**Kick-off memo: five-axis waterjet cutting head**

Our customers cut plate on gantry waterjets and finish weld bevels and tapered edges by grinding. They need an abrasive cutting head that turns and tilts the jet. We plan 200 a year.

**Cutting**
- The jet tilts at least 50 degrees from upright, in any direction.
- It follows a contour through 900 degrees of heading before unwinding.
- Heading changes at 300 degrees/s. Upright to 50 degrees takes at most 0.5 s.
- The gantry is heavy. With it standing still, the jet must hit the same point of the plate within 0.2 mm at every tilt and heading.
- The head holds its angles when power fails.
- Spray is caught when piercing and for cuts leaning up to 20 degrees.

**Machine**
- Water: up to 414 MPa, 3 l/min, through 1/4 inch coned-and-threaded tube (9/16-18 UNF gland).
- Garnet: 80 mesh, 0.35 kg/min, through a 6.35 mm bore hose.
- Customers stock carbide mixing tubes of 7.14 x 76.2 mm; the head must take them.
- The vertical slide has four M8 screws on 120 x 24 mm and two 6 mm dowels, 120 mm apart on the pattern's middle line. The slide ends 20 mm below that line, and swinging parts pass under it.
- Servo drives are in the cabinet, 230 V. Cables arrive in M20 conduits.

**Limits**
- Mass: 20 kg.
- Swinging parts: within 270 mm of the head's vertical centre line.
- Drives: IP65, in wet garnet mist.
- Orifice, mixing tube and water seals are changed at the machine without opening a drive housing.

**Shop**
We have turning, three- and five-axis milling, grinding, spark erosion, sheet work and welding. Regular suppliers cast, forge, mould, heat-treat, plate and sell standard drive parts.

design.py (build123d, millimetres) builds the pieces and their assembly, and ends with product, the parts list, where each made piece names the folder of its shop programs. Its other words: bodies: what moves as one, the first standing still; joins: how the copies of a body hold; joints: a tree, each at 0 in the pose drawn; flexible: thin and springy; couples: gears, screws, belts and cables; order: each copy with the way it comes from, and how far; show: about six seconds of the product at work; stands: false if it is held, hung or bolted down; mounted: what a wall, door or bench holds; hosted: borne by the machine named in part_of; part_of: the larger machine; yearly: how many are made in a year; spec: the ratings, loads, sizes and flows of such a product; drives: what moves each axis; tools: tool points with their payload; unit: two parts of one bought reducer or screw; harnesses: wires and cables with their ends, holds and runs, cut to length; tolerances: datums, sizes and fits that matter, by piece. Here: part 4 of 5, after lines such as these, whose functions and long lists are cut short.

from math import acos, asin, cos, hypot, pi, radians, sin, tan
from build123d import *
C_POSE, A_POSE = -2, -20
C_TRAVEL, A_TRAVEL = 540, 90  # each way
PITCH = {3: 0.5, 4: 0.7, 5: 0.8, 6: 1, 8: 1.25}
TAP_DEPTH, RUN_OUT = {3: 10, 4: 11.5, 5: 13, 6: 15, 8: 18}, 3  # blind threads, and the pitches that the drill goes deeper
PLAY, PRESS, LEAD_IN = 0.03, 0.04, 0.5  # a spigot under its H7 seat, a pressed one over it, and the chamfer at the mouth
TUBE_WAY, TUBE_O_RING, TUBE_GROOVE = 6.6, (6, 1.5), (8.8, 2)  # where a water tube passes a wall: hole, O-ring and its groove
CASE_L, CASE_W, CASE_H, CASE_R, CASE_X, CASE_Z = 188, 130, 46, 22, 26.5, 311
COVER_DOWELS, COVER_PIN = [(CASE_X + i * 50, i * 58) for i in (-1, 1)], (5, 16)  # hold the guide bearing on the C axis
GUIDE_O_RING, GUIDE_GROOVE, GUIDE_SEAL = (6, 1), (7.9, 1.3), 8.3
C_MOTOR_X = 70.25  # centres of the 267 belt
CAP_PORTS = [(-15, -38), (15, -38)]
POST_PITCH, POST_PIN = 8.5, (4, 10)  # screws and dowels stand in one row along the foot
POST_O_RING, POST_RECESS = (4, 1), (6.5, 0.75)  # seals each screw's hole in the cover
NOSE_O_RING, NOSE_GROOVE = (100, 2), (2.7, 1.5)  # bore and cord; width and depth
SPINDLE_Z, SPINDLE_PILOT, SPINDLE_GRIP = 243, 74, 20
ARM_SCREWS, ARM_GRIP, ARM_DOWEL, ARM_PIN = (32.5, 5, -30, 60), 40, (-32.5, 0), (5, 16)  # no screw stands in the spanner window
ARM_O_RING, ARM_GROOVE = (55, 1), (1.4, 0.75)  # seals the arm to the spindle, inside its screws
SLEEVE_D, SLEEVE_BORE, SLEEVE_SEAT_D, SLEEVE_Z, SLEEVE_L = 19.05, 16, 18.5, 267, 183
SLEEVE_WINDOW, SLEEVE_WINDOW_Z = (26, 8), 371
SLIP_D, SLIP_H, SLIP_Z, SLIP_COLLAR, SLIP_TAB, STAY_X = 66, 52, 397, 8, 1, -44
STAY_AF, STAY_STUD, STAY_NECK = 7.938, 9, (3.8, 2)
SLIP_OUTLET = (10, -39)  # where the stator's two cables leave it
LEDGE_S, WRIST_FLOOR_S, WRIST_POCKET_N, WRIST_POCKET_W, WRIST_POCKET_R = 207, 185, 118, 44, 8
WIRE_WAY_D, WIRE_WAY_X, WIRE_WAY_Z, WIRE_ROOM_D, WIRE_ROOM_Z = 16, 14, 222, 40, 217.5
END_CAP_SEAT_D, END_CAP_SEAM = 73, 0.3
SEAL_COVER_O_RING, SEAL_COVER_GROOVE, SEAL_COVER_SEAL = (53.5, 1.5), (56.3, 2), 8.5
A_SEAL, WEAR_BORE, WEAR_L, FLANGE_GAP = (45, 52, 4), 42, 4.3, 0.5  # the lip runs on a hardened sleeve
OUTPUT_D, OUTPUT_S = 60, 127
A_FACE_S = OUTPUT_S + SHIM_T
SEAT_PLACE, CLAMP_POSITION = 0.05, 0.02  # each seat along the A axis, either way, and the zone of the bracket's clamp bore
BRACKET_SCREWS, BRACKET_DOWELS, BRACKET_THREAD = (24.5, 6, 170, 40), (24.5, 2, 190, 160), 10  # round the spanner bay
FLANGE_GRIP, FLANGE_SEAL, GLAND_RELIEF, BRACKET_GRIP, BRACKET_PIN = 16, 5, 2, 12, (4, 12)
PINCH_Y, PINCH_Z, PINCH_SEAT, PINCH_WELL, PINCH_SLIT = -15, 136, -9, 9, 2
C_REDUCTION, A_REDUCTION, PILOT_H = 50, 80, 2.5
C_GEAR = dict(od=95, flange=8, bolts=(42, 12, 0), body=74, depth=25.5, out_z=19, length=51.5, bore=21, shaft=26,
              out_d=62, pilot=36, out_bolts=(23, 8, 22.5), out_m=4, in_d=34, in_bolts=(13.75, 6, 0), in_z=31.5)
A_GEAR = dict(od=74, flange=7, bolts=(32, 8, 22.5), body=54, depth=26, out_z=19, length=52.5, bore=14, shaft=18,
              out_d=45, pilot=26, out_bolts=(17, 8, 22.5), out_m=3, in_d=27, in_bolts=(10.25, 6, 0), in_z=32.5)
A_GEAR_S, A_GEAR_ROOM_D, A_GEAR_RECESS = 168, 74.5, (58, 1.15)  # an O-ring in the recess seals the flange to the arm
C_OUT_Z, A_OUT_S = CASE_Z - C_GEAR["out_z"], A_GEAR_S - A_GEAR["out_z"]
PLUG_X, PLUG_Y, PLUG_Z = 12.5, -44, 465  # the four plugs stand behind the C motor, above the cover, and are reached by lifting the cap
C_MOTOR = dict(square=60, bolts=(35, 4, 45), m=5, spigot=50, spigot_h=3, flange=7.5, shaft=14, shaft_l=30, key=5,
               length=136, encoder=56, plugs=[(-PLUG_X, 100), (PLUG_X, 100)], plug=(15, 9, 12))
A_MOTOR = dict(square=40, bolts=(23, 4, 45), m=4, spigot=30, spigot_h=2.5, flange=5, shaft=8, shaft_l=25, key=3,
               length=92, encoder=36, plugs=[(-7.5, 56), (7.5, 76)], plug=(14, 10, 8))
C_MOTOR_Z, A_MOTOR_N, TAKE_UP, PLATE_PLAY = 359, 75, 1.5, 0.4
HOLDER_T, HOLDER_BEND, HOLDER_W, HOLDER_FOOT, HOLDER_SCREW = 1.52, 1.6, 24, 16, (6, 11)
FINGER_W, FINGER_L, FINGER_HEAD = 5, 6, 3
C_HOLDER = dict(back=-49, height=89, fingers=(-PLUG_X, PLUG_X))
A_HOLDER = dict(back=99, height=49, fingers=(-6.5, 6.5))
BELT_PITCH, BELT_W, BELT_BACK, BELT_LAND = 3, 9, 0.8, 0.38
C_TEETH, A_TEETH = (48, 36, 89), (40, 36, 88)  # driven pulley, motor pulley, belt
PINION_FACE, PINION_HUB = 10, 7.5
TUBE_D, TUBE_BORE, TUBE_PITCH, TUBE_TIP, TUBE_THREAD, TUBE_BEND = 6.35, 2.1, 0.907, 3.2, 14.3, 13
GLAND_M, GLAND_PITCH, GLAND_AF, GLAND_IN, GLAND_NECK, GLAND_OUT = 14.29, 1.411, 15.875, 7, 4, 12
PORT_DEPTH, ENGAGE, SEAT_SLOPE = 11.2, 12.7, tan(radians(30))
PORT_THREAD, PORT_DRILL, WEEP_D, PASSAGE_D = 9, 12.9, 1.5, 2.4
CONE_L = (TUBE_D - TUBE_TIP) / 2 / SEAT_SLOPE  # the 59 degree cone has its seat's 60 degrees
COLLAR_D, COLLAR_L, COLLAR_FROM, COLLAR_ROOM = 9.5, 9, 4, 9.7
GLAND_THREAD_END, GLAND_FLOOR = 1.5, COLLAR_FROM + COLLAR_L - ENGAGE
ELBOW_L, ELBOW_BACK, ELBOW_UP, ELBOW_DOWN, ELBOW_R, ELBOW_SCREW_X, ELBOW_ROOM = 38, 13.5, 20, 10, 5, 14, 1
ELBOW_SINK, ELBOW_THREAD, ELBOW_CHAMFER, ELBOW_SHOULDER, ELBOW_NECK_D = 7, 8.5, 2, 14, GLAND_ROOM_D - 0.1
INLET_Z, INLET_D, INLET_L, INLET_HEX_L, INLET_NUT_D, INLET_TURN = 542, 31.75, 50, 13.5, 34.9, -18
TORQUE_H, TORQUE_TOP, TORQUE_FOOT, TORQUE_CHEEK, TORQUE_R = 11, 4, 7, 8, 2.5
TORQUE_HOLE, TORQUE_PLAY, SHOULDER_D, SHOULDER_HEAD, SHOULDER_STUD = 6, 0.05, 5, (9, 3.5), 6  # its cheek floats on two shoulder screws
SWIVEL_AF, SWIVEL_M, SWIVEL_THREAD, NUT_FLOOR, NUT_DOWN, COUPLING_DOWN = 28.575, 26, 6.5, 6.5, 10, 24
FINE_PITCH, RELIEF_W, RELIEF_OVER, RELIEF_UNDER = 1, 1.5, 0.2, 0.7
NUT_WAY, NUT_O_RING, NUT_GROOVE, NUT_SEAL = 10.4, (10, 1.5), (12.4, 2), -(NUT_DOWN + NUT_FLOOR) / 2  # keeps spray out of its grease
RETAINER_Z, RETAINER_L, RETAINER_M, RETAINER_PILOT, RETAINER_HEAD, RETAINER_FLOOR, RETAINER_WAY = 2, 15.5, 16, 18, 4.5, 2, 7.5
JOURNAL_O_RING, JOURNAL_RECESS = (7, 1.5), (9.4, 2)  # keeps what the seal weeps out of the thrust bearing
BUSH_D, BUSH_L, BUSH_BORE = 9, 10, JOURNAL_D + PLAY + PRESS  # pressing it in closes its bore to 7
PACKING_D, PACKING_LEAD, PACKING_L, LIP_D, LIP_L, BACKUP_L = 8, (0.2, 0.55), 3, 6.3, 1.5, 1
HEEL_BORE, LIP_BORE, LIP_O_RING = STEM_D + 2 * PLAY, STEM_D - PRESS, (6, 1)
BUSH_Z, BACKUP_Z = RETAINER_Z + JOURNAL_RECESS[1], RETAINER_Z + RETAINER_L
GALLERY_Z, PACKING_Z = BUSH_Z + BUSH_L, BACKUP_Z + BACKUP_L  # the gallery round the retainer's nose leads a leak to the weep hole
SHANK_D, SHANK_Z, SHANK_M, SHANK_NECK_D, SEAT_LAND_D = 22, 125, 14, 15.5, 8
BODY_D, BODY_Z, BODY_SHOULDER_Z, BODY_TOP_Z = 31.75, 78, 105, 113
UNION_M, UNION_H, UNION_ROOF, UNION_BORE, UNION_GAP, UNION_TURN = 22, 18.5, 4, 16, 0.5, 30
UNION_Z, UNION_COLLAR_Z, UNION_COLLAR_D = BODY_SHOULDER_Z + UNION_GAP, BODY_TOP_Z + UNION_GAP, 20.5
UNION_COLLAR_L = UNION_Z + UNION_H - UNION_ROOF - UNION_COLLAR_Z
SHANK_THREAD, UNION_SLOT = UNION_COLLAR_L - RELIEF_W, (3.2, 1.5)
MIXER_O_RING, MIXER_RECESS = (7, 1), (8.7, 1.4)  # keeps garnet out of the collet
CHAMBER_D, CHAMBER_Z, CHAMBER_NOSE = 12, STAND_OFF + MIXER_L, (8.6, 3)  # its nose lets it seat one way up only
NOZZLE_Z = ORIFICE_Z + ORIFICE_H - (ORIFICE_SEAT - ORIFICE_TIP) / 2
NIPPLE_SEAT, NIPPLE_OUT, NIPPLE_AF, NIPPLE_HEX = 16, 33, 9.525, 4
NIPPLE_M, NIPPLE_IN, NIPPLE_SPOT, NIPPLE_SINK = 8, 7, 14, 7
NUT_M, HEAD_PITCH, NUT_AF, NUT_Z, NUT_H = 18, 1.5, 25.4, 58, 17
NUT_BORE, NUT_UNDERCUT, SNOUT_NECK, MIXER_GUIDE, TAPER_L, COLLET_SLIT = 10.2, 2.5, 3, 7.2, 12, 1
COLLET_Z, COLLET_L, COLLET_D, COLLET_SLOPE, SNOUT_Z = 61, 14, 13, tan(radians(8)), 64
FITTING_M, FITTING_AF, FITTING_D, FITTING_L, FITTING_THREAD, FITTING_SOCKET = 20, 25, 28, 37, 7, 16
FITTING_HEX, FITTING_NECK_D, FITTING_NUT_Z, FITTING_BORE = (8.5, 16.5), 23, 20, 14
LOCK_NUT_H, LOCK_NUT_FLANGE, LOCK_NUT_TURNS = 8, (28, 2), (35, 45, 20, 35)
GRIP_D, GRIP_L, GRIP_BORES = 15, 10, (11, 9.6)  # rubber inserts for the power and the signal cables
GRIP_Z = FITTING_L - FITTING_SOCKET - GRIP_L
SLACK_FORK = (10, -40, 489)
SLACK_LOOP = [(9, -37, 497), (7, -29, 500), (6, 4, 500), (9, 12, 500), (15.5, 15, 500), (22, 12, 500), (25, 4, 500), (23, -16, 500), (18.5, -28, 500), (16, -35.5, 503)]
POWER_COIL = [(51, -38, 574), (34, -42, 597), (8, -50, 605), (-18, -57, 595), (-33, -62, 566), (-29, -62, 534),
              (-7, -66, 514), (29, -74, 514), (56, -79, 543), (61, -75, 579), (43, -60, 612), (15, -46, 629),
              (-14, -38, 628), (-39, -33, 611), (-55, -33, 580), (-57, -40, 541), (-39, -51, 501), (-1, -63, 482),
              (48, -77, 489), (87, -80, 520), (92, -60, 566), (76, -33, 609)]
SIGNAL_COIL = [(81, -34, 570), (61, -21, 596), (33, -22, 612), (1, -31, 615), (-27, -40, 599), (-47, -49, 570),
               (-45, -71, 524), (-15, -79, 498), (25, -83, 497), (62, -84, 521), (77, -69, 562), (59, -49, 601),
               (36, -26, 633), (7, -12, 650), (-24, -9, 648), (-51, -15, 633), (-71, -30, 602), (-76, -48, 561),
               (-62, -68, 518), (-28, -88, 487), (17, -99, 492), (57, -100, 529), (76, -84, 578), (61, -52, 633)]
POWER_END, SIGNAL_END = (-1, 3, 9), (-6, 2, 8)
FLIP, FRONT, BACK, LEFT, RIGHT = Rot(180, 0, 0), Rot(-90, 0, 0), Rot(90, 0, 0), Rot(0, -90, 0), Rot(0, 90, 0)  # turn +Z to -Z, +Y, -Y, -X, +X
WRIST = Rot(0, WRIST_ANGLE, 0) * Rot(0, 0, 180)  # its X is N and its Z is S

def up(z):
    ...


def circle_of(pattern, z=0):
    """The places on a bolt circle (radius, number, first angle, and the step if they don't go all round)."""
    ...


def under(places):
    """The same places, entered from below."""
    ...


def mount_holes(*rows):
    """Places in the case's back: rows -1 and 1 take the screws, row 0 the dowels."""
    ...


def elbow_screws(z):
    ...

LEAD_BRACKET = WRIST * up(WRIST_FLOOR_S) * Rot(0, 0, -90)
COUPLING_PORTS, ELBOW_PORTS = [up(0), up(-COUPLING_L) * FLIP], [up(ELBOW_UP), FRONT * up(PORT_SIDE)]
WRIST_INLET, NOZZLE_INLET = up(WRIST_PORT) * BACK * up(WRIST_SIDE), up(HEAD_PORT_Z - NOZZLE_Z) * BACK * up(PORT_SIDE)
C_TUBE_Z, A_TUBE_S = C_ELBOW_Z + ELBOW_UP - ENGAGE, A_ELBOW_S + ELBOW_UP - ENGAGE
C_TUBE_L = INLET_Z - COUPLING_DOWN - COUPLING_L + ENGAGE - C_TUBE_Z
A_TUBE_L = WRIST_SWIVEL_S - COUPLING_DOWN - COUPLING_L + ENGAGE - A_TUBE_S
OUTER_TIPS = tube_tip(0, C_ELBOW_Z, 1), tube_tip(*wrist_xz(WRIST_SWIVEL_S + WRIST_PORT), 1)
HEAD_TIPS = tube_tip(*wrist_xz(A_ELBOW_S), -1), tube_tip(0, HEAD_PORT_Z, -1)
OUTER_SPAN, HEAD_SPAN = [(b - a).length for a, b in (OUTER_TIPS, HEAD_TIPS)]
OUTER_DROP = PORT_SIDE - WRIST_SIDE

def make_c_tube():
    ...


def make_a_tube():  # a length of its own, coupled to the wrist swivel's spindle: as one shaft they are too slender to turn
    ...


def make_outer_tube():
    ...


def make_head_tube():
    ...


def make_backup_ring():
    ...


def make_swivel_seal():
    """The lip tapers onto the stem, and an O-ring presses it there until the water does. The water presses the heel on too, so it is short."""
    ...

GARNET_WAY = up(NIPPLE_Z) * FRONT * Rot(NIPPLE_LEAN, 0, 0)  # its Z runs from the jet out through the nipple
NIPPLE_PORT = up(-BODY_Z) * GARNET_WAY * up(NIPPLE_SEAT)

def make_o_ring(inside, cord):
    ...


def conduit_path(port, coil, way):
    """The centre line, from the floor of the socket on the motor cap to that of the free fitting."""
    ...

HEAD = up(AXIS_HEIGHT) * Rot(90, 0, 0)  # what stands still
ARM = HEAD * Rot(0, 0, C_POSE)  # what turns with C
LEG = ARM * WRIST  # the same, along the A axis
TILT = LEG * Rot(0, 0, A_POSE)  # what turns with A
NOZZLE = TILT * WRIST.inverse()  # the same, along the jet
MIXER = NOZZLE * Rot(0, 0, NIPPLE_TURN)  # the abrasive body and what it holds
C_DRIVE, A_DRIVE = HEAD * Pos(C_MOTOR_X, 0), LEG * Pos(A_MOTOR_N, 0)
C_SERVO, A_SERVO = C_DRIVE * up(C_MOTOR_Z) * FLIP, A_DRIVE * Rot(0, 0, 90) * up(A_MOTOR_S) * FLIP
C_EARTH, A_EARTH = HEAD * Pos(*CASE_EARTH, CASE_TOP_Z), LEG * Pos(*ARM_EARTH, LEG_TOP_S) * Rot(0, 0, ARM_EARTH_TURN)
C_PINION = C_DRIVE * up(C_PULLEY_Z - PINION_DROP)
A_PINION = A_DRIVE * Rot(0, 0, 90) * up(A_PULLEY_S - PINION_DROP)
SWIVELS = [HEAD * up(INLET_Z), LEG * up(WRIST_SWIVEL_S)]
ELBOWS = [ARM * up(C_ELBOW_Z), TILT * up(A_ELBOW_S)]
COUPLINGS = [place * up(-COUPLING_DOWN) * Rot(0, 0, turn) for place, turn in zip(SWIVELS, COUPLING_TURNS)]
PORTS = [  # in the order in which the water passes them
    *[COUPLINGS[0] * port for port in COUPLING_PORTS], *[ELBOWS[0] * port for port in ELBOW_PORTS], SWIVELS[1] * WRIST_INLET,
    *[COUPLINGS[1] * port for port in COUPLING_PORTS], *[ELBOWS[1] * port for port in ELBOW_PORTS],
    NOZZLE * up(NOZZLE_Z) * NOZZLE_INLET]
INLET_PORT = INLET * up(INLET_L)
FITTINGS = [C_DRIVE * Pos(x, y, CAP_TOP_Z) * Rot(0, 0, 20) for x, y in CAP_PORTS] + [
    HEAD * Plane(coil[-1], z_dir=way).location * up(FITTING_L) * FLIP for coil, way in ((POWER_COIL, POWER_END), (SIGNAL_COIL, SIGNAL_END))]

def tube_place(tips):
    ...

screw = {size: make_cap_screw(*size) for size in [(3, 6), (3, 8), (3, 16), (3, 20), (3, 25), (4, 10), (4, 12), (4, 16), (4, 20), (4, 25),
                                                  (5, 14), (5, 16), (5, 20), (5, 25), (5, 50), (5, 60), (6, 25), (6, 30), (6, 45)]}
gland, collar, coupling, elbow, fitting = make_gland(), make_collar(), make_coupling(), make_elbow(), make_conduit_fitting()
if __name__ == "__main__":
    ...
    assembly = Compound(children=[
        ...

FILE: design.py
        *[place * up(BACKUP_Z) * make_backup_ring() for place in SWIVELS],  # Backup ring
        *[place * up(PACKING_Z) * make_swivel_seal() for place in SWIVELS],  # Swivel seal
        *[place * up(PACKING_Z + PACKING_L - LIP_L / 2) * make_o_ring(*LIP_O_RING) for place in SWIVELS],  # Swivel O-ring
        *[place * coupling for place in COUPLINGS],  # Coupling
        *[place * elbow for place in ELBOWS],  # Elbow
        *[place * p * screw[4, 25] for place in ELBOWS for p in under(elbow_screws(ELBOW_SINK - ELBOW_DOWN))],  # Elbow screw
        ARM * up(C_TUBE_Z) * make_c_tube(),  # C tube-1
        ARM * tube_place(OUTER_TIPS) * make_outer_tube(),  # Outer tube-1
        TILT * up(A_TUBE_S) * make_a_tube(),  # A tube-1
        NOZZLE * tube_place(HEAD_TIPS) * make_head_tube(),  # Head tube-1
        *[place * gland for place in PORTS + [INLET_PORT]],  # Gland
        *[place * up(COLLAR_FROM - ENGAGE) * collar for place in PORTS],  # Collar
    ])


# ======== Product

def point(frame, x=0, y=0, z=0):
    return [round(v, 4) for v in (frame * Pos(x, y, z)).position]


def way(frame, x=0, y=0, z=0):
    return [round(v, 7) for v in (frame * Pos(x, y, z)).position - frame.position]


def copies(name, last, first=1):
    return [f"{name}-{k}" for k in range(first, last + 1)]


def one(*names):
    return [f"{name}-1" for name in names]


def thread(male, d, pitch, z0, z1, place=Location()):
    return {"male": male, "d": d, "pitch": pitch, "from": point(place, z=z0), "to": point(place, z=z1)}


def port_thread(place):
    return thread(False, GLAND_M, GLAND_PITCH, 0, -PORT_THREAD, place)


def tube_threads(*tips):
    return [thread(True, TUBE_D, TUBE_PITCH, CONE_L, TUBE_THREAD, tip) for tip in tips]


def made(name, material, finish, *threads):
    return {name: {"folder": name.lower().replace(" ", "_"), "material": material, "finish": finish, **({"threads": list(threads)} if threads else {})}}


def fit(d, z, size, **more):
    """The limits of a diameter about the piece's own axis."""
    return {"at": [d / 2, 0, z], "size": size, **more}


def reducer_pieces(axis, gear, name, grams):
    unit = {"bought": name, "material": "alloy steel", "finish": "bright steel"}
    m = gear["out_m"]
    outputs = [thread(False, m, PITCH[m], 0, -1.5 * m, p) for p in circle_of(gear["out_bolts"], gear["out_z"])]
    inputs = [thread(False, 3, PITCH[3], 0, 4.5, p) for p in circle_of(gear["in_bolts"], -gear["in_z"])]
    return {f"{axis} reducer housing": {**unit, "finish": "grey steel", "grams": grams[0]},
            f"{axis} reducer output": {**unit, "grams": grams[1], "threads": outputs},
            f"{axis} reducer input": {**unit, "grams": grams[2], "threads": inputs}}


def drive_pieces(axis, motor, teeth, name, grams):
    r = motor["shaft"] / 2
    return {f"{axis} motor housing": {"bought": name, "material": "aluminium and steel", "finish": "black paint", "grams": grams[0]},
            f"{axis} motor shaft": {"bought": name, "material": "steel C45", "finish": "steel", "grams": grams[1]},
            f"{axis} motor pulley": {"bought": f"timing pulley HTD 3M, {teeth[1]} teeth, 9 mm belt, bore {motor['shaft']}, keyway", "material": "aluminium 6061",
                                     "finish": "aluminium", "grams": grams[2], "threads": [thread(False, 4, PITCH[4], r, r + 6, up(PINION_HUB / 2) * FRONT)]},
            f"{axis} belt": {"bought": f"timing belt round-tooth 3 mm, 9 wide, endless, {teeth[2] * BELT_PITCH} long, {teeth[2]} teeth", "material": "rubber",
                             "finish": "black rubber", "grams": 5, "flexible": True}}


def put(names, side=None, travel=None, **more):
    return {"put": [names] if isinstance(names, str) else names, **({"from": side, "travel": travel} if side else {}), **more}


def group(name, *steps):
    return {"group": name, "steps": list(steps)}


ABOVE, BELOW, OUTWARD, INWARD = way(HEAD, z=1), way(HEAD, z=-1), way(LEG, z=1), way(LEG, z=-1)
UPSTREAM, DOWNSTREAM = way(NOZZLE, z=1), way(NOZZLE, z=-1)


def tube_end(k, side):
    """The gland slides on, then the collar is screwed on."""
    return put(f"Gland-{k}", side, 30), put(f"Collar-{k}", side, 16)


def swivel_steps(k, name, top, below):
    return (group(f"{name} seal", put(f"Swivel seal-{k}"), put(f"Swivel O-ring-{k}", top, 5)),
            group(f"{name} retainer", put(f"Seal retainer-{k}"), put(f"Swivel bush-{k}", below, 15), put(f"Journal O-ring-{k}", below, 5)),
            group(f"{name} nut", put(f"{name} swivel nut-1"), put(f"Nut O-ring-{k}", below, 5), put(f"Thrust bearing-{k}", top, 18)),
            group(f"{name} swivel", put(f"{name} swivel body-1"), put(f"@{name} seal", below, 26), put(f"Backup ring-{k}", below, 23),
                  put(f"@{name} retainer", below, 21), put(f"Swivel spindle-{k}", below, 28), put(f"@{name} nut", below, 50),
                  *tube_end(5 * k - 4, below), put(f"Coupling-{k}", below, 16)))


def motor_steps(axis, k, frame, centres, pinion, *first):
    """The belt's wide end passes over the motor pulley's flange; then it goes onto the driven pulley with the motor."""
    top, below = way(frame, z=1), way(frame, z=-1)
    return group(f"{axis} motor", put(f"{axis} motor plate-1"), *first, put(one(f"{axis} motor housing", f"{axis} motor shaft"), top, 35),
                 put(copies(f"{axis} motor screw", 4), top, 150), put(f"{axis} motor pulley-1", below, 25), put(f"Pulley set screw-{k}", way(pinion, y=1), 20),
                 put(f"{axis} belt-1", path=[way(frame, x=centres), way(frame, z=-25)]))


MOTOR_LEADS = [("U", "brown"), ("V", "black"), ("W", "grey"), ("PE", "green-yellow"), ("BRAKE+", "red"), ("BRAKE-", "blue"), ("SHIELD", "green")]
ENCODER_LEADS = [("+5V", "red"), ("0V", "black"), ("BAT+", "orange"), ("BAT-", "brown"), ("DATA+", "blue"), ("DATA-", "white"), ("SCREEN", "green")]


def leads(axis, k):
    """Net, pin, colour and amps of a motor's power leads (k = 0) or encoder leads (k = 1)."""
    phase = {"C": 2.8, "A": 1.1}[axis]
    amps = ([phase] * 3 + [0, 0.3, 0.3, 0], [0.15, 0.15, 0.01, 0.01, 0.02, 0.02, 0])[k]
    return [(f"{axis}_{net}", str(pin + 1), colour, amps[pin]) for pin, (net, colour) in enumerate((MOTOR_LEADS, ENCODER_LEADS)[k])]


def motor_socket(axis, motor, place, k, side, plug):
    x, z = motor["plugs"][k]
    _, depth, length = motor["plug"]
    return {"on": f"{axis} motor housing-1", "by": plug, "at": point(place, x, (motor["square"] + depth) / 2, side * length / 2 - z),
            "out": way(place, z=side), "row": way(place, x=1)}


def tie_point(place, holder, k, d):
    """Where a bundle of diameter d lies on a bracket's finger."""
    return point(place, holder["fingers"][k], holder["back"] + HOLDER_T + d / 2 + 0.1, holder["height"] - FINGER_HEAD - FINGER_L / 2)


def earth_lug(k, place):
    return {"on": f"Earth screw-{k}", "by": "ring M4", "at": point(place), "out": way(place, x=1), "row": way(place, z=1)}


def cable(kind, d, ends, cores, marks=("", "")):
    return {"kind": kind, "d": d, "from": ends[0], "to": ends[1],
            "cores": [[net, marks[0] + pin, marks[1] + pin, colour, amps] for net, pin, colour, amps in cores]}


def ring_plug(k, mate, out):
    """One half of the plug pair between a cable from the cabinet and the slip ring."""
    return {"by": ("Micro-Fit 2x5", "DF11 2x4")[k], "mates": mate, "at": point(C_DRIVE, C_HOLDER["fingers"][k], PLUG_Y, PLUG_Z),
            "out": out, "row": way(HEAD, x=1)}


def ring_harness(name, k, tied):
    """From the slip ring's stator up to a plug under the cap. The power plug also brings the case its earth."""
    free = FREE[f"Ring {name.lower()}"]
    harness = {"name": f"Ring {name.lower()}", "after": "Stay screw-1",
               "ends": {"ring": {"on": "Slip ring stator-1", "by": "lead", "at": point(HEAD, *SLIP_OUTLET, SLIP_Z + (8.5, 3)[k]), "out": way(HEAD, x=1)},
                        "plug": ring_plug(k, f"{name}.ring", BELOW)},
               "holds": {"tie": {"tie": "Cable bracket-1", "at": tie_point(C_DRIVE * up(C_MOTOR_Z), C_HOLDER, k, tied), "along": ABOVE}},
               "runs": [["ring", free[0], "tie", free[1], "plug"]],
               "cables": [cable(*CABLES["A"][k], ("plug", "ring"), leads("A", k))]}
    if k == 0:
        harness["ends"]["case"] = {**earth_lug(1, C_EARTH), "after": "Earth screw-1"}
        harness["runs"].append(["case", free[2], "tie"])
        harness["wires"] = [["PE", "plug.8", "case.1", EARTH_WIRE]]
    return harness


def conduit_harness(name, k, coil, end, plug):
    """The head's connectors are the four under its cap. These are the drives' own cables, which come from the cabinet without a joint;
    they are drawn through the conduit with their pins crimped on, and the pins then click into the plugs.
    Their screens are earthed in the cabinet, and pass every plug and the slip ring on a way of their own.
    The fitting grips their jackets. Behind it the cores, in a braid of tinned copper, have the slack to let the cap be lifted off the motor."""
    path, mouth, free, side = conduit_path(CAP_PORTS[k], coil, end), FITTINGS[k + 2], FREE[name], (-1, 1)[k]
    fork, *loop = [point(C_DRIVE, side * x, y, z) for x, y, z in (SLACK_FORK, *SLACK_LOOP)]
    under_cap = {"after": "Cap gasket-1", "fitted_in_place": True}
    harness = {"name": name, "after": f"Conduit end fitting-{k + 1}",
               "ends": {"motor": {**motor_socket("C", C_MOTOR, C_SERVO, k, -1, plug), **under_cap},
                        "ring": {**ring_plug(k, f"Ring {name.lower()}.plug", ABOVE), **under_cap},
                        "jackets": {"by": "strip", "at": point(FITTINGS[k], z=LOCK_NUT_H / 2), "along": BELOW},
                        "drives": {"by": "open", "at": point(mouth), "out": way(mouth, z=1)}},
               "holds": {"y": {"at": fork, "along": ABOVE},
                         "grip": {"by": f"{name} cable grip-1", "at": point(FITTINGS[k], z=GRIP_Z + GRIP_L / 2), "along": ABOVE}},
               "runs": [["motor", free[0], "y"], ["ring", free[1], "y"],
                        {"via": ["y", free[2], *loop, "jackets"], "cover": "grey braid", "dressed": True}, ["jackets", free[3], "grip"],
                        {"via": ["grip", free[4], *[point(HEAD, *path @ (n / 50)) for n in range(1, 50)], "drives"], "in": f"{name} conduit-1"}],
               "cables": [cable(*CABLES[axis][k], ("drives", "jackets"), leads(axis, k), (axis, axis)) for axis in "CA"],
               "wires": []}
    for axis, to in zip("CA", ("motor", "ring")):
        pair = [lead for lead in leads(axis, k) if "DATA" in lead[0]]
        harness["wires"] += [[net, f"jackets.{axis}{pin}", f"{to}.{pin}", f"{CORES[axis][k]} mm2 {colour}", amps]
                             for net, pin, colour, amps in leads(axis, k) if "DATA" not in net]
        if pair:
            harness["cables"].append(cable("2x0.14 twisted pair", 2, ("jackets", to), pair, (axis, "")))
    if k == 0:
        harness["wires"].append(["PE", "drives.PE", "ring.8", EARTH_WIRE])
    return harness


def arm_harness(name, k, size, d, plug):
    """From the slip ring's rotor, down the sleeve beside the water tube and through the arm, to the A motor; the plug passes all the way.
    Each bundle lies in a braid of tinned copper, whose drain wire is SHIELD or SCREEN, and the encoder's data lines are a twisted pair.
    The earth goes to the arm first and on to the motor, so that the arm stays earthed when the motor is unplugged."""
    side, lane, power = (1, -1)[k], (SLEEVE_BORE + TUBE_D) / 4, k == 0
    route = [point(ARM, x, side * y, z) for x, y, z in [(0, 9, SLEEVE_WINDOW_Z), (0, lane, SLEEVE_WINDOW_Z - 18), (0, lane, CASE_Z), (0, lane, SLEEVE_Z),
                                                       (3, 8, SPINDLE_Z - 4), (18, 4, WIRE_WAY_Z + 1), (45, 3, WIRE_WAY_Z)]]
    pair = [lead for lead in leads("A", k) if "DATA" in lead[0]]
    harness = {"name": name, "after": "A plate screw-4",
               "ends": {"ring": {"on": "Slip ring rotor-1", "by": "lead", "at": point(ARM, 0, side * 14, SLIP_Z - SLIP_COLLAR), "out": BELOW},
                        "motor": motor_socket("A", A_MOTOR, A_SERVO, k, 1, plug)},
               "holds": {"tie": {"tie": "Lead bracket-1", "at": tie_point(ARM * LEAD_BRACKET, A_HOLDER, 1 - k, d), "along": OUTWARD}},
               "runs": [{"via": ["ring", FREE[name][0], *route, "tie", FREE[name][1], "motor"], "cover": "grey braid", "dressed": True}],
               "wires": []}
    for net, pin, colour, amps in [lead for lead in leads("A", k) if lead not in pair]:
        stops = [f"ring.{pin}", *["arm.1"] * (net == "A_PE"), f"motor.{pin}"]
        harness["wires"] += [[net, a, b, f"{size} PTFE {colour}", amps] for a, b in zip(stops, stops[1:])]
    if power:
        harness["ends"]["arm"] = earth_lug(2, A_EARTH)
        harness["runs"].append(["arm", FREE[name][2], "tie"])
    else:
        harness["cables"] = [cable("2x0.08 PTFE twisted pair", 1.6, ("ring", "motor"), pair)]
    return harness


ENCODER_CABLE, EARTH_WIRE = ("3x2x0.14 screened twisted pair cable", 5), "0.75 mm2 green-yellow"
CABLES = {"C": [("6x0.34 screened cable", 6), ENCODER_CABLE], "A": [("6x0.25 screened cable", 5.4), ENCODER_CABLE]}
CORES = {"C": (0.34, 0.14), "A": (0.25, 0.14)}
FREE = {"Power": (18, 18, 134, 12, 889), "Signal": (19, 22, 134, 12, 1078), "Ring power": (69, 15, 105), "Ring signal": (100, 19),
        "Arm power": (247, 30, 32), "Arm signal": (246, 54)}  # free lengths of the runs
# The steels are named without their tempers. The 17-4PH is bought aged to H1025 and yields at 1000 MPa. Only the bar for the swivel spindles
# is bought solution treated (condition A); they are aged after turning, to H900 and 1170 MPa.
# The 316 of tubes, glands, collars and union nut is bought cold drawn and yields at 690 MPa.
# Abrasive flow polishes the spindles' bores and rounds the edges where water passages cross. Tubes, spindles and ported bodies
# are then autofrettaged at 750 MPa
ALUMINIUM, STAINLESS, WETTED, STRONG = "aluminium 6061-T6", "stainless steel 304", "stainless steel 316", "stainless steel 17-4PH"
WHITE, BRIGHT = "#eeefe8 paint", "stainless steel"
SCREWS = {"Cap screw": "M5x60", "Post screw": "M4x16", "Index screw": "M4x16", "C reducer screw": "M3x16", "Spindle screw": "M4x25",
          "C pulley screw": "M3x6", "C plate screw": "M5x16", "C motor screw": "M5x14", "Arm screw": "M5x50", "A reducer screw": "M3x16",
          "Seal cover screw": "M3x25", "Torque stay screw": "M4x16", "A plate screw": "M4x12", "A motor screw": "M4x10", "A cover screw": "M5x25",
          "Flange screw": "M3x20", "Bracket screw": "M4x20", "Pinch screw": "M5x20", "Elbow screw": "M4x25", "Stay screw": "M4x10",
          "Cable bracket screw": "M3x6", "Lead bracket screw": "M3x8", "Earth screw": "M4x10"}
DOWELS = {"Arm dowel": ARM_PIN, "Bracket dowel": BRACKET_PIN, "Cover dowel": COVER_PIN, "Post dowel": POST_PIN}
O_RINGS = {"Nose O-ring": NOSE_O_RING, "Seal cover O-ring": SEAL_COVER_O_RING, "A guide O-ring": GUIDE_O_RING, "Guide O-ring": GUIDE_O_RING,
           "Flange O-ring": TUBE_O_RING, "Hub O-ring": TUBE_O_RING, "Swivel O-ring": LIP_O_RING, "Mixing tube O-ring": MIXER_O_RING,
           "Post O-ring": POST_O_RING, "Arm O-ring": ARM_O_RING, "A reducer O-ring": SEAL_COVER_O_RING, "Nut O-ring": NUT_O_RING,
           "Journal O-ring": JOURNAL_O_RING}
PAINTED_SCREWS = {"Cover screw": "M6x45", "Clamp screw": "M6x30", "Nose screw": "M6x25"}
SLIP_RING = {"bought": "through-bore slip ring 19 x 66, 7 ways 250 V 5 A and 7 gold signal ways", "material": "aluminium", "finish": "black anodised aluminium"}
FITTING = {"bought": "straight conduit fitting 15.8 with cable gland, M20x1.5", "material": "PA6", "finish": "black plastic", "grams": 13,
           "threads": [thread(True, FITTING_M, 1.5, FITTING_HEX[0], -FITTING_THREAD)]}
GRIP = {"material": "rubber NBR", "finish": "black rubber", "grams": 1.5}
CONDUIT = {"material": "PA6", "finish": "black plastic", "flexible": True}
ORIFICE = "mounted sapphire orifice 0.33, 90 degree cone, for a 12 bore"
SWIVEL_THREADS = (thread(True, SWIVEL_M, FINE_PITCH, 0, SWIVEL_THREAD),
                  thread(False, RETAINER_M, FINE_PITCH, RETAINER_Z + RETAINER_HEAD + LEAD_IN, GALLERY_Z))
WATER_LINE = (one("Inlet swivel body", "C tube", "Outer tube", "Wrist swivel body", "A tube", "Head tube", "Nozzle body")
              + copies("Swivel spindle", 2) + copies("Coupling", 2) + copies("Elbow", 2))
SWIVEL_PARTS = ["Swivel bush", "Thrust bearing", "Seal retainer", "Backup ring", "Swivel seal", "Swivel O-ring", "Nut O-ring", "Journal O-ring"]

product = {
    "name": "Five-axis waterjet cutting head",
    "yearly": 200,
    "part_of": "waterjet cutting machine",
    "stands": False,
    "mounted": ["C case-1"],
    "pieces": {
        **made("C case", ALUMINIUM, WHITE, thread(False, 5, PITCH[5], 0, -TAP_DEPTH[5], Pos(STAY_X, 0, CASE_H)),
               *[thread(False, 8, PITCH[8], 0, -TAP_DEPTH[8], p) for p in mount_holes(-1, 1)]),
        **{k: v for name in ["C cover", "Motor cap", "Swivel post", "Swivel clamp", "C nose", "Index block", "Arm", "A cover", "A end cap",
                             "A seal cover", "A flange", "Nozzle bracket"] for k, v in made(name, ALUMINIUM, WHITE).items()},
        **{k: v for name in ["C pulley", "A pulley", "C motor plate", "A motor plate"] for k, v in made(name, ALUMINIUM, "anodised aluminium").items()},
        **{k: v for name in ["Cover gasket", "Cap gasket", "A gasket"] for k, v in made(name, "rubber NBR", "grey rubber").items()},
        **made("C spindle", STAINLESS, BRIGHT),
        **made("Wire sleeve", STAINLESS, BRIGHT),
        **made("Stay pin", STAINLESS, BRIGHT, thread(True, 5, PITCH[5], -STAY_NECK[1], -STAY_STUD)),
        **made("Cable bracket", "aluminium 5052-H32", "aluminium"),
        **made("Lead bracket", "aluminium 5052-H32", "aluminium"),
        **made("Guide bush", STAINLESS, BRIGHT),
        **made("Gland", WETTED, BRIGHT, thread(True, GLAND_M, GLAND_PITCH, GLAND_THREAD_END, -GLAND_IN)),
        **made("Collar", WETTED, BRIGHT, thread(False, TUBE_D, TUBE_PITCH, 0, COLLAR_L)),
        **made("Coupling", STRONG, BRIGHT, *map(port_thread, COUPLING_PORTS)),
        **made("Elbow", STRONG, BRIGHT, *map(port_thread, ELBOW_PORTS)),
        **made("C tube", WETTED, BRIGHT, *tube_threads(up(0), up(C_TUBE_L) * FLIP)),
        **made("A tube", WETTED, BRIGHT, *tube_threads(up(0), up(A_TUBE_L) * FLIP)),
        **made("Outer tube", WETTED, BRIGHT, *tube_threads(up(0), Pos(OUTER_SPAN, 0, -OUTER_DROP))),
        **made("Head tube", WETTED, BRIGHT, *tube_threads(up(0), Pos(HEAD_SPAN, 0))),
        **made("Inlet swivel body", STRONG, BRIGHT, port_thread(up(INLET_L)), *SWIVEL_THREADS),
        **made("Wrist swivel body", STRONG, BRIGHT, port_thread(WRIST_INLET), *SWIVEL_THREADS),
        **made("Inlet swivel nut", STRONG, BRIGHT, thread(False, SWIVEL_M, FINE_PITCH, SWIVEL_THREAD, RELIEF_W)),
        **made("Wrist swivel nut", STRONG, BRIGHT, thread(False, SWIVEL_M, FINE_PITCH, SWIVEL_THREAD, RELIEF_W)),
        **made("Swivel spindle", STRONG, BRIGHT, *tube_threads(up(-COUPLING_DOWN - ENGAGE))),
        **made("Swivel bush", "phosphor bronze", "bronze"),
        **made("Seal retainer", STRONG, BRIGHT, thread(True, RETAINER_M, FINE_PITCH, RETAINER_HEAD + RELIEF_W, GALLERY_Z - RETAINER_Z)),
        **made("Backup ring", "bronze CuAl10", "bronze"),
        **made("Swivel seal", "UHMW-PE", "white plastic"),
        **made("Nozzle body", STRONG, BRIGHT, port_thread(NOZZLE_INLET), thread(True, SHANK_M, FINE_PITCH, 0, SHANK_THREAD, up(UNION_COLLAR_Z - NOZZLE_Z))),
        **made("Abrasive body", STRONG, BRIGHT, thread(True, UNION_M, FINE_PITCH, BODY_SHOULDER_Z + RELIEF_W, BODY_TOP_Z, up(-BODY_Z)),
               thread(True, NUT_M, HEAD_PITCH, SNOUT_Z - BODY_Z, -SNOUT_NECK),
               thread(False, NIPPLE_M, FINE_PITCH, 0, CHAMBER_D / 2 - NIPPLE_SEAT, NIPPLE_PORT)),
        **made("Mixing chamber", "tungsten carbide", "grey steel"),
        **made("Union nut", WETTED, BRIGHT, thread(False, UNION_M, FINE_PITCH, 0, UNION_H - UNION_ROOF - NUT_UNDERCUT)),
        **made("Abrasive nipple", STAINLESS, BRIGHT, thread(True, NIPPLE_M, FINE_PITCH, -RELIEF_W, -NIPPLE_IN)),
        **made("Collet", STAINLESS, BRIGHT),
        **made("Collet nut", STAINLESS, BRIGHT, thread(False, NUT_M, HEAD_PITCH, NUT_H, COLLET_Z - NUT_Z + NUT_UNDERCUT)),
        **made("Splash guard", "rubber PU", "#e2e87a plastic"),
        **made("Union collar", WETTED, BRIGHT, thread(False, SHANK_M, FINE_PITCH, 0, UNION_COLLAR_L)),
        **made("Wear sleeve", "stainless steel 440C", BRIGHT),
        **made("A guide bush", STAINLESS, BRIGHT),
        **made("Torque stay", STAINLESS, BRIGHT),
        **made("Bracket shim", STAINLESS, BRIGHT),
        **reducer_pieces("C", C_GEAR, "strain wave reducer, hollow unit 20, 50 to 1, 25 N m, bore 21", (938, 276, 120)),
        **reducer_pieces("A", A_GEAR, "strain wave reducer, hollow unit 14, 80 to 1, 7.8 N m, bore 14", (483, 142, 74)),
        **drive_pieces("C", C_MOTOR, C_TEETH, "AC servo motor 60 flange, 0.4 kW, 3000 rpm, brake, axial leads", (1357, 203, 35)),
        **drive_pieces("A", A_MOTOR, A_TEETH, "AC servo motor 40 flange, 0.1 kW, 3000 rpm, brake", (592, 38, 24)),
        "Slip ring stator": {**SLIP_RING, "grams": 260},
        "Slip ring rotor": {**SLIP_RING, "grams": 140,
                            "threads": [thread(False, 4, PITCH[4], i * SLEEVE_D / 2, i * 20, up(-SLIP_COLLAR / 2) * LEFT) for i in (-1, 1)]},
        "Guide bearing outer ring": {"bought": "BEARING 609", "finish": "blackened steel"},
        "Guide bearing inner ring": {"bought": "BEARING 609"},
        **{f"A guide bearing {part} ring": {"bought": "BEARING 6800", "material": "stainless steel 440C", "finish": BRIGHT} for part in ("outer", "inner")},
        "Thrust bearing": {"bought": "needle thrust bearing AXK 1024 with two washers AS 1024, 10 x 24 x 4", "material": "bearing steel 100Cr6",
                           "finish": "bright steel", "grams": 9},
        "C lip seal": {"bought": "rotary shaft seal 75 x 90 x 10, type A, nbr", "material": "rubber", "finish": "black rubber", "grams": 42},
        "A lip seal": {"bought": "rotary shaft seal 45 x 52 x 4, type G, nbr", "material": "rubber", "finish": "black rubber", "grams": 4},
        **{name: {"bought": f"ORING {inside}x{cord}"} for name, (inside, cord) in O_RINGS.items()},
        "C plate washer": {"bought": "ISO7089 M5", "finish": BRIGHT},
        "A plate washer": {"bought": "ISO7089 M4", "finish": BRIGHT},
        "Orifice mount": {"bought": ORIFICE, "material": STRONG, "finish": BRIGHT, "grams": 3},
        "Orifice jewel": {"bought": ORIFICE, "material": "sapphire", "finish": "clear", "grams": 0.01},
        "Orifice ring": {"bought": ORIFICE, "material": "PEEK", "finish": "brown plastic", "grams": 0.004},
        "Collet circlip": {"bought": "shaft circlip DIN 471 10 x 1, groove 9.6 x 1.1", "material": "stainless spring steel 301", "finish": BRIGHT, "grams": 0.4},
        "Mixing tube": {"bought": "carbide mixing tube 7.14 x 1.02 x 76.2", "material": "tungsten carbide", "finish": "grey steel", "grams": 43},
        "Guard brush": {"bought": "ring brush 65 x 68, soft nylon bristles 30 long in a polyurethane band, made to size", "material": "PA6",
                        "finish": "black plastic", "grams": 8, "flexible": True},
        "Conduit fitting": FITTING,
        "Conduit end fitting": {**FITTING, "hosted": True},  # these screw into the machine's junction box
        "Lock nut": {"bought": "flanged lock nut M20x1.5 for conduit fittings", "material": "PA6", "finish": "black plastic", "grams": 2.5,
                     "threads": [thread(False, FITTING_M, 1.5, 0, LOCK_NUT_H)]},
        "Power cable grip": {"bought": "cable gland insert M20, holes 6, 5.4 and 2.3", **GRIP},
        "Signal cable grip": {"bought": "cable gland insert M20, two holes 5", **GRIP},
        "Power conduit": {"bought": "corrugated polyamide conduit 15.8 x 12, 0.9 m", **CONDUIT, "grams": 40},
        "Signal conduit": {"bought": "corrugated polyamide conduit 15.8 x 12, 1.1 m", **CONDUIT, "grams": 48},
        "Cable tie": {"bought": "cable tie 4.8 x 300, nylon, 220 N", "material": "pa66", "finish": "#bfe0d0 plastic", "grams": 2, "flexible": True},
        **{name: {"bought": f"ISO4762 {size}", "finish": BRIGHT} for name, size in SCREWS.items()},
        **{name: {"bought": f"ISO4762 {size}", "finish": WHITE} for name, size in PAINTED_SCREWS.items()},
        **{name: {"bought": f"ISO2338 {d}x{length}"} for name, (d, length) in DOWELS.items()},
        "A pulley screw": {"bought": "ISO7380 M3x6", "finish": BRIGHT},
        "Shoulder screw": {"bought": "precision shoulder screw 5 x 8, M4", "material": STAINLESS, "finish": BRIGHT, "grams": 3.4,
                           "threads": [thread(True, 4, PITCH[4], -TORQUE_CHEEK, -TORQUE_CHEEK - SHOULDER_STUD)]},
        "End cap screw": {"bought": "ISO10642 M3x10", "finish": BRIGHT},
        "Pulley set screw": {"bought": "ISO4026 M4x5"},
        "Rotor set screw": {"bought": "ISO4026 M4x10"},
        "Chamber set screw": {"bought": "ISO4026 M4x10", "finish": BRIGHT},
        "Index plug": {"bought": "ISO4026 M4x10", "finish": BRIGHT},
    },

    "bodies": {
        "frame": ["C case-1"],
        "arm": one("C reducer output", "C spindle", "Wire sleeve", "Slip ring rotor", "Arm", "Arm dowel", "A reducer housing", "A seal cover", "A lip seal",
                   "A motor plate", "A motor housing", "A belt", "A end cap", "Torque stay", "A gasket", "A cover", "Guide bearing inner ring", "Guide bush",
                   "Swivel spindle", "Coupling", "C tube", "Elbow", "Outer tube", "Wrist swivel body", "Wrist swivel nut", "Seal cover O-ring",
                   "Guide O-ring", "Hub O-ring", "Arm O-ring", "A reducer O-ring", "Lead bracket", "A guide bearing outer ring")
               + ["Earth screw-2"] + copies("Lead bracket screw", 2) + copies("Torque stay screw", 2) + copies("Shoulder screw", 2)
               + copies("Spindle screw", 8) + copies("Rotor set screw", 2) + copies("Arm screw", 5) + copies("A reducer screw", 4) + copies("Seal cover screw", 4)
               + copies("A plate screw", 4) + copies("A motor screw", 4) + copies("End cap screw", 3) + copies("A cover screw", 4) + copies("Elbow screw", 2)
               + copies("A plate washer", 4) + copies("Gland", 5) + copies("Collar", 5) + [f"{name}-2" for name in SWIVEL_PARTS],
        "nozzle": one("A reducer output", "A flange", "Nozzle bracket", "Bracket dowel", "Pinch screw", "Nozzle body", "Abrasive body", "Mixing chamber",
                      "Chamber set screw", "Orifice mount", "Orifice jewel", "Abrasive nipple", "Mixing tube", "Collet", "Collet nut", "Splash guard", "Guard brush",
                      "A tube", "Head tube", "Flange O-ring", "Mixing tube O-ring", "Wear sleeve", "Union nut", "Union collar", "Orifice ring", "Collet circlip",
                      "A guide bearing inner ring", "A guide bush", "A guide O-ring", "Bracket shim")
                  + ["Bracket dowel-2", "Swivel spindle-2", "Coupling-2", "Elbow-2"] + copies("Flange screw", 8) + copies("Bracket screw", 6)
                  + copies("Elbow screw", 4, 3) + copies("Gland", 10, 6) + copies("Collar", 10, 6),
        "c input": one("C reducer input", "C pulley") + copies("C pulley screw", 6),
        "c rotor": one("C motor shaft", "C motor pulley") + ["Pulley set screw-1"],
        "a input": one("A reducer input", "A pulley") + copies("A pulley screw", 6),
        "a rotor": one("A motor shaft", "A motor pulley") + ["Pulley set screw-2"],
    },
    "joins": [
        ["Wire sleeve-1", "C spindle-1", "press"], ["Arm dowel-1", "C spindle-1", "press"],
        ["Bracket dowel-1", "A flange-1", "press"], ["Bracket dowel-2", "A flange-1", "press"],
        *[[dowel, "C case-1", "press"] for dowel in copies("Cover dowel", 2)], *[[dowel, "C cover-1", "press"] for dowel in copies("Post dowel", 2)],
        ["C lip seal-1", "C nose-1", "press"], ["A lip seal-1", "A seal cover-1", "press"],
        ["Guide bearing outer ring-1", "C cover-1", "press"], ["Guide bush-1", "Guide bearing inner ring-1", "press"],
        ["A guide bearing outer ring-1", "A end cap-1", "press"], ["A guide bush-1", "A guide bearing inner ring-1", "press"],
        ["Swivel bush-1", "Seal retainer-1", "press"], ["Swivel bush-2", "Seal retainer-2", "press"], ["Wear sleeve-1", "A flange-1", "press"],
        ["Inlet swivel body-1", "Swivel clamp-1", "clamp"], ["Nozzle body-1", "Nozzle bracket-1", "clamp"],
        ["Mixing tube-1", "Collet-1", "clamp"],  # a taper collet, which its nut closes along the axis
        ["Collet circlip-1", "Collet-1", "snap"], ["Splash guard-1", "Mixing tube-1", "press"],
        ["Guard brush-1", "Splash guard-1", "press"],
        ["Power conduit-1", "Conduit fitting-1", "snap"], ["Signal conduit-1", "Conduit fitting-2", "snap"],
        ["Power conduit-1", "Conduit end fitting-1", "snap"], ["Signal conduit-1", "Conduit end fitting-2", "snap"],
        ["Cable tie-1", "Power conduit-1", "tie"], ["Cable tie-1", "Signal conduit-1", "tie"],
    ],
    # Pressed sleeves and bushes keep their interference at these limits, and the seats along the A axis stay within the shim's range.
    "tolerances": {
        "C spindle": {"features": [fit(SLEEVE_SEAT_D, (SLEEVE_Z + C_OUT_Z) / 2 - SPINDLE_Z, "H7")]},
        "Wire sleeve": {"features": [fit(SLEEVE_SEAT_D + PRESS, (C_OUT_Z - SLEEVE_Z) / 2, "js6")]},
        "Seal retainer": {"features": [fit(BUSH_D, BUSH_Z + BUSH_L / 2 - RETAINER_Z, "H7")]},
        "Swivel bush": {"features": [fit(BUSH_D + PRESS, BUSH_L / 2, "h7")]},
        "Wear sleeve": {"features": [fit(WEAR_BORE, WEAR_L / 2, "H6")]},
        "A flange": {"features": [fit(WEAR_BORE + PRESS, A_OUT_S - A_FACE_S - WEAR_L / 2, "js6"),
                                  {"at": [A_GEAR["out_bolts"][0], 0, A_OUT_S - A_FACE_S], "place": SEAT_PLACE}]},
        "Arm": {"datums": [[WIRE_ROOM_D / 2 + 1, 0, SPINDLE_Z], [SPINDLE_PILOT / 2, 0, SPINDLE_Z + 1],
                           point(WRIST, -END_CAP_SEAT_D / 2, z=LEDGE_S + 1)],
                "features": [{"at": point(WRIST, A_GEAR["bolts"][0], z=A_GEAR_S), "place": SEAT_PLACE}]},
        "Nozzle bracket": {"datums": [point(WRIST, OUTPUT_D / 2, z=OUTPUT_S), [SHANK_D / 2, 0, PINCH_Z],
                                      point(WRIST * circle_of(BRACKET_DOWELS, OUTPUT_S - 1)[0])],
                           "features": [fit(SHANK_D, PINCH_Z, "H7", position=CLAMP_POSITION)]},
    },
    "joints": [
        {"name": "c axis", "type": "hinge", "on": "frame", "moves": "arm", "at": point(HEAD, z=CASE_Z - 10), "axis": ABOVE,
         "range": [-C_TRAVEL - C_POSE, C_TRAVEL - C_POSE]},
        {"name": "a axis", "type": "hinge", "on": "arm", "moves": "nozzle", "at": point(LEG, z=A_GEAR_S - 10), "axis": OUTWARD,
         "range": [-A_TRAVEL - A_POSE, A_TRAVEL - A_POSE]},
        {"name": "c input", "type": "hinge", "on": "frame", "moves": "c input", "at": point(HEAD, z=CASE_Z), "axis": ABOVE},
        {"name": "c motor", "type": "hinge", "on": "frame", "moves": "c rotor", "at": point(C_SERVO), "axis": ABOVE},
        {"name": "a input", "type": "hinge", "on": "arm", "moves": "a input", "at": point(LEG, z=A_GEAR_S), "axis": OUTWARD},
        {"name": "a motor", "type": "hinge", "on": "arm", "moves": "a rotor", "at": point(A_SERVO), "axis": OUTWARD},
    ],
    "couples": [
        {"follows": "c input", "drive": "c axis", "ratio": -C_REDUCTION, "between": one("C reducer input", "C reducer output"), "unit": True},
        {"follows": "c motor", "drive": "c input", "between": one("C motor pulley", "C pulley"), "belt": "C belt-1"},
        {"follows": "a input", "drive": "a axis", "ratio": -A_REDUCTION, "between": one("A reducer input", "A reducer output"), "unit": True},
        {"follows": "a motor", "drive": "a input", "between": one("A motor pulley", "A pulley"), "belt": "A belt-1"},
    ],
    # The torques are the reducers' ratings, to which the servo drives limit the motors.
    # 360 degrees a second takes 4000 rpm at the C motor and 5330 at the A motor; their limit is 6000.
    # At full pressure a swivel's seal drags with 2 to 4 N m; with its bearing, the lip seal and the nozzle's weight, A needs 3 to 5.
    "drives": [
        {"joint": "c axis", "by": one("C motor housing", "C motor shaft"), "rated": 25, "peak": 56, "speed": 360, "brake": True},
        {"joint": "a axis", "by": one("A motor housing", "A motor shaft"), "rated": 7.8, "peak": 23, "speed": 360, "brake": True},
    ],
    "tools": [{"on": "Mixing tube-1", "at": point(NOZZLE), "payload_kg": 4.6}],
    # Supplies, all from the machine's cabinet: C drive 230 V 2.8 A, A drive 230 V 1.1 A, brakes 24 V 0.3 A each,
    # encoders 5 V 0.15 A each, with their 3.6 V batteries.
    # C motor and brake: Power. C encoder: Signal. A motor and brake: Power, Ring power, slip ring, Arm power.
    # A encoder: Signal, Ring signal, slip ring, Arm signal. Earth: a wire of Power to the case's own screw, and one of Arm power to the arm's.
    # Fuses and overload protection are in the cabinet and its drives. Stop button and interlocks are the machine's and cut both drives.
    "harnesses": [
        ring_harness("Power", 0, 7.7),
        ring_harness("Signal", 1, 5),
        conduit_harness("Power", 0, POWER_COIL, POWER_END, "Micro-Fit 2x4"),
        conduit_harness("Signal", 1, SIGNAL_COIL, SIGNAL_END, "Nano-Fit 2x4"),
        arm_harness("Arm power", 0, "AWG24", 4, "Micro-Fit 2x4"),
        arm_harness("Arm signal", 1, "AWG28", 3.4, "JST GH 7"),
    ],
    "order": [
        put("C case-1"),
        put(copies("Cover dowel", 2), ABOVE, 12),
        put(one("C reducer housing", "C reducer output", "C reducer input"), BELOW, 40),
        put(copies("C reducer screw", 12), BELOW, 35),
        group("spindle", put("C spindle-1"), put("Wire sleeve-1", ABOVE, 30), put("Arm dowel-1", BELOW, 12)),
        put("@spindle", BELOW, 170),
        put(copies("Spindle screw", 8), BELOW, 60),
        group("nose", put("C nose-1"), put("C lip seal-1", ABOVE, 36), put("Nose O-ring-1", ABOVE, 5)),
        put("@nose", BELOW, 85),
        put(copies("Nose screw", 4), BELOW, 80),
        put("Index block-1", way(HEAD, x=-1), 15),
        put(copies("Index screw", 2), way(HEAD, x=-1), 25),
        put("Index plug-1", way(HEAD, x=-1), 18),
        put("C pulley-1", ABOVE, 120),
        put(copies("C pulley screw", 6), ABOVE, 120),
        motor_steps("C", 1, HEAD, C_MOTOR_X, C_PINION, put("Cable bracket-1", ABOVE, 10), put(copies("Cable bracket screw", 2), ABOVE, 95)),
        put("@C motor", ABOVE, 125),
        put(copies("C plate washer", 4), ABOVE, 25),
        put(copies("C plate screw", 4), ABOVE, 25),
        put("Earth screw-1", ABOVE, 14),
        put("Stay pin-1", ABOVE, 15),
        put(one("Slip ring stator", "Slip ring rotor"), ABOVE, 110),
        put("Stay screw-1", ABOVE, 14),
        put("Rotor set screw-1", way(ARM, x=-1), 12),
        put("Rotor set screw-2", way(ARM, x=1), 12),
        group("seal cover", put("A seal cover-1"), put("A lip seal-1", INWARD, 11), put("Seal cover O-ring-1", OUTWARD, 12)),
        motor_steps("A", 2, LEG, A_MOTOR_N, A_PINION),
        group("end cap", put("A end cap-1"), put(one("A guide bearing outer ring", "A guide bearing inner ring"), OUTWARD, 8),
              put("A guide bush-1", OUTWARD, 8), put("A guide O-ring-1", OUTWARD, 6)),
        group("flange", put("A flange-1"), put("Flange O-ring-1", INWARD, 8), put("Wear sleeve-1", OUTWARD, 10)),
        group("arm", put("Arm-1"), put("Arm O-ring-1", ABOVE, 6), put("A reducer O-ring-1", INWARD, 10)),
        put("@arm", BELOW, 20),
        put(copies("Arm screw", 5), BELOW, 65),
        put(one("A reducer housing", "A reducer output", "A reducer input"), INWARD, 45),
        put(copies("A reducer screw", 4), INWARD, 30),
        put("@seal cover", INWARD, 20),
        put(copies("Seal cover screw", 4), INWARD, 32),
        put("@flange", INWARD, 13),
        put(copies("Flange screw", 8), INWARD, 30),
        put(copies("Bracket dowel", 2), INWARD, 10),
        put("A pulley-1", OUTWARD, 20),
        put(copies("A pulley screw", 6), OUTWARD, 16),
        put("Lead bracket-1", OUTWARD, 28),
        put(copies("Lead bracket screw", 2), OUTWARD, 60),
        put("@A motor", OUTWARD, 28),
        put("Earth screw-2", OUTWARD, 14),
        put(copies("A plate washer", 4), OUTWARD, 16),
        put(copies("A plate screw", 4), OUTWARD, 16),
        put("@end cap", OUTWARD, 10),
        put(copies("End cap screw", 3), OUTWARD, 14),
        put("A gasket-1", OUTWARD, 100),
        put("A cover-1", OUTWARD, 100),
        put(copies("A cover screw", 4), OUTWARD, 30),
        group("cover", put("C cover-1"), put(one("Guide bearing outer ring", "Guide bearing inner ring"), ABOVE, 12), put("Guide bush-1", ABOVE, 12),
              put("Guide O-ring-1", ABOVE, 5), put(copies("Post dowel", 2), ABOVE, 10), put(copies("Post O-ring", 4), ABOVE, 5),
              put("Swivel post-1", ABOVE, 10), put(copies("Post screw", 4), BELOW, 120)),
        put("Cover gasket-1", ABOVE, 145),
        put("@cover", ABOVE, 145),
        put(copies("Cover screw", 4), ABOVE, 50),
        put("Cap gasket-1", ABOVE, 40),
        *[group(f"{name} fitting", put(f"Conduit fitting-{k}"), put(f"Lock nut-{k}", BELOW, 18), put(f"{name} cable grip-1", ABOVE, 30))
          for k, name in enumerate(("Power", "Signal"), 1)],
        group("cap", put("Motor cap-1"), put("@Power fitting", ABOVE, 12), put("@Signal fitting", ABOVE, 55)),
        put("@cap", ABOVE, 40),
        put(copies("Cap screw", 4), ABOVE, 65),
        group("C line", put("C tube-1"), put("Hub O-ring-1", BELOW, 32), *tube_end(3, BELOW), put("Elbow-1", BELOW, 16)),
        put("@C line", BELOW, 320),
        put(copies("Elbow screw", 2), BELOW, 45),
        *tube_end(2, ABOVE),
        *swivel_steps(1, "Inlet", ABOVE, BELOW),
        put("@Inlet swivel", path=[way(HEAD, z=ENGAGE + 0.5), way(HEAD, y=50)]),
        put("Swivel clamp-1", way(HEAD, y=1), 25),
        put(copies("Clamp screw", 2), way(HEAD, y=1), 35),
        group("bracket", put("Nozzle bracket-1"), put("Nozzle body-1", UPSTREAM, 50), put("Pinch screw-1", way(NOZZLE, x=-1), 30),
              put("Union nut-1", DOWNSTREAM, 28), put("Union collar-1", DOWNSTREAM, 24)),
        put("Bracket shim-1", INWARD, 10),
        put("@bracket", INWARD, 12),
        put(copies("Bracket screw", 6), INWARD, 35),
        group("A line", put("A tube-1"), *tube_end(8, INWARD), put("Elbow-2", INWARD, 16)),
        put("@A line", INWARD, 140),
        put(copies("Elbow screw", 4, 3), INWARD, 45),
        *tube_end(7, OUTWARD),
        *swivel_steps(2, "Wrist", OUTWARD, INWARD),
        put("Torque stay-1", way(LEG, x=-1), 10),
        put(copies("Torque stay screw", 2), way(LEG, x=-1), 20),
        put("@Wrist swivel", path=[way(LEG, z=ENGAGE + 0.5), way(LEG, x=-50)]),
        put(copies("Shoulder screw", 2), way(LEG, y=1), 20),
        group("outer line", put("Outer tube-1"), *tube_end(4, way(ARM, y=-1)), *tube_end(5, way(ARM, y=-1))),
        group("mixer", put("Abrasive body-1"), put("Mixing tube O-ring-1", UPSTREAM, 40), put("Mixing chamber-1", UPSTREAM, 40),
              put("Chamber set screw-1", way(MIXER, y=-1), 14), put(one("Orifice mount", "Orifice jewel", "Orifice ring"), UPSTREAM, 24),
              put("Abrasive nipple-1", way(MIXER * GARNET_WAY, z=1), 15)),
        put("@mixer", DOWNSTREAM, 22),
        put("Mixing tube-1", DOWNSTREAM, 20),
        group("collet", put("Collet nut-1"), put("Collet-1", UPSTREAM, 24), put("Collet circlip-1", DOWNSTREAM, 5)),
        put("@collet", DOWNSTREAM, 75),
        put("@outer line", way(ARM, y=1), 45),
        group("head line", put("Head tube-1"), *tube_end(9, way(NOZZLE, y=1)), *tube_end(10, way(NOZZLE, y=1))),
        put("@head line", path=[way(NOZZLE, y=-ENGAGE - 0.5), way(NOZZLE, x=-35), way(NOZZLE, y=-20)]),
        put("Gland-11", ABOVE, 10),  # for the machine's supply tube, which brings its collar
        group("guard", put("Splash guard-1"), put("Guard brush-1", UPSTREAM, 75)),
        put("@guard", DOWNSTREAM, 55),
        # The leads are fed through the cap as it goes on; the conduits slide over them straight, and are coiled afterwards
        put("Power conduit-1", ABOVE, 20),
        put("Signal conduit-1", ABOVE, 20),
        put("Conduit end fitting-1", way(FITTINGS[2], z=-1), 22),
        put("Conduit end fitting-2", way(FITTINGS[3], z=-1), 22),
        *[put(f"Lock nut-{k + 1}", way(FITTINGS[k], z=-1), 18) for k in (2, 3)],
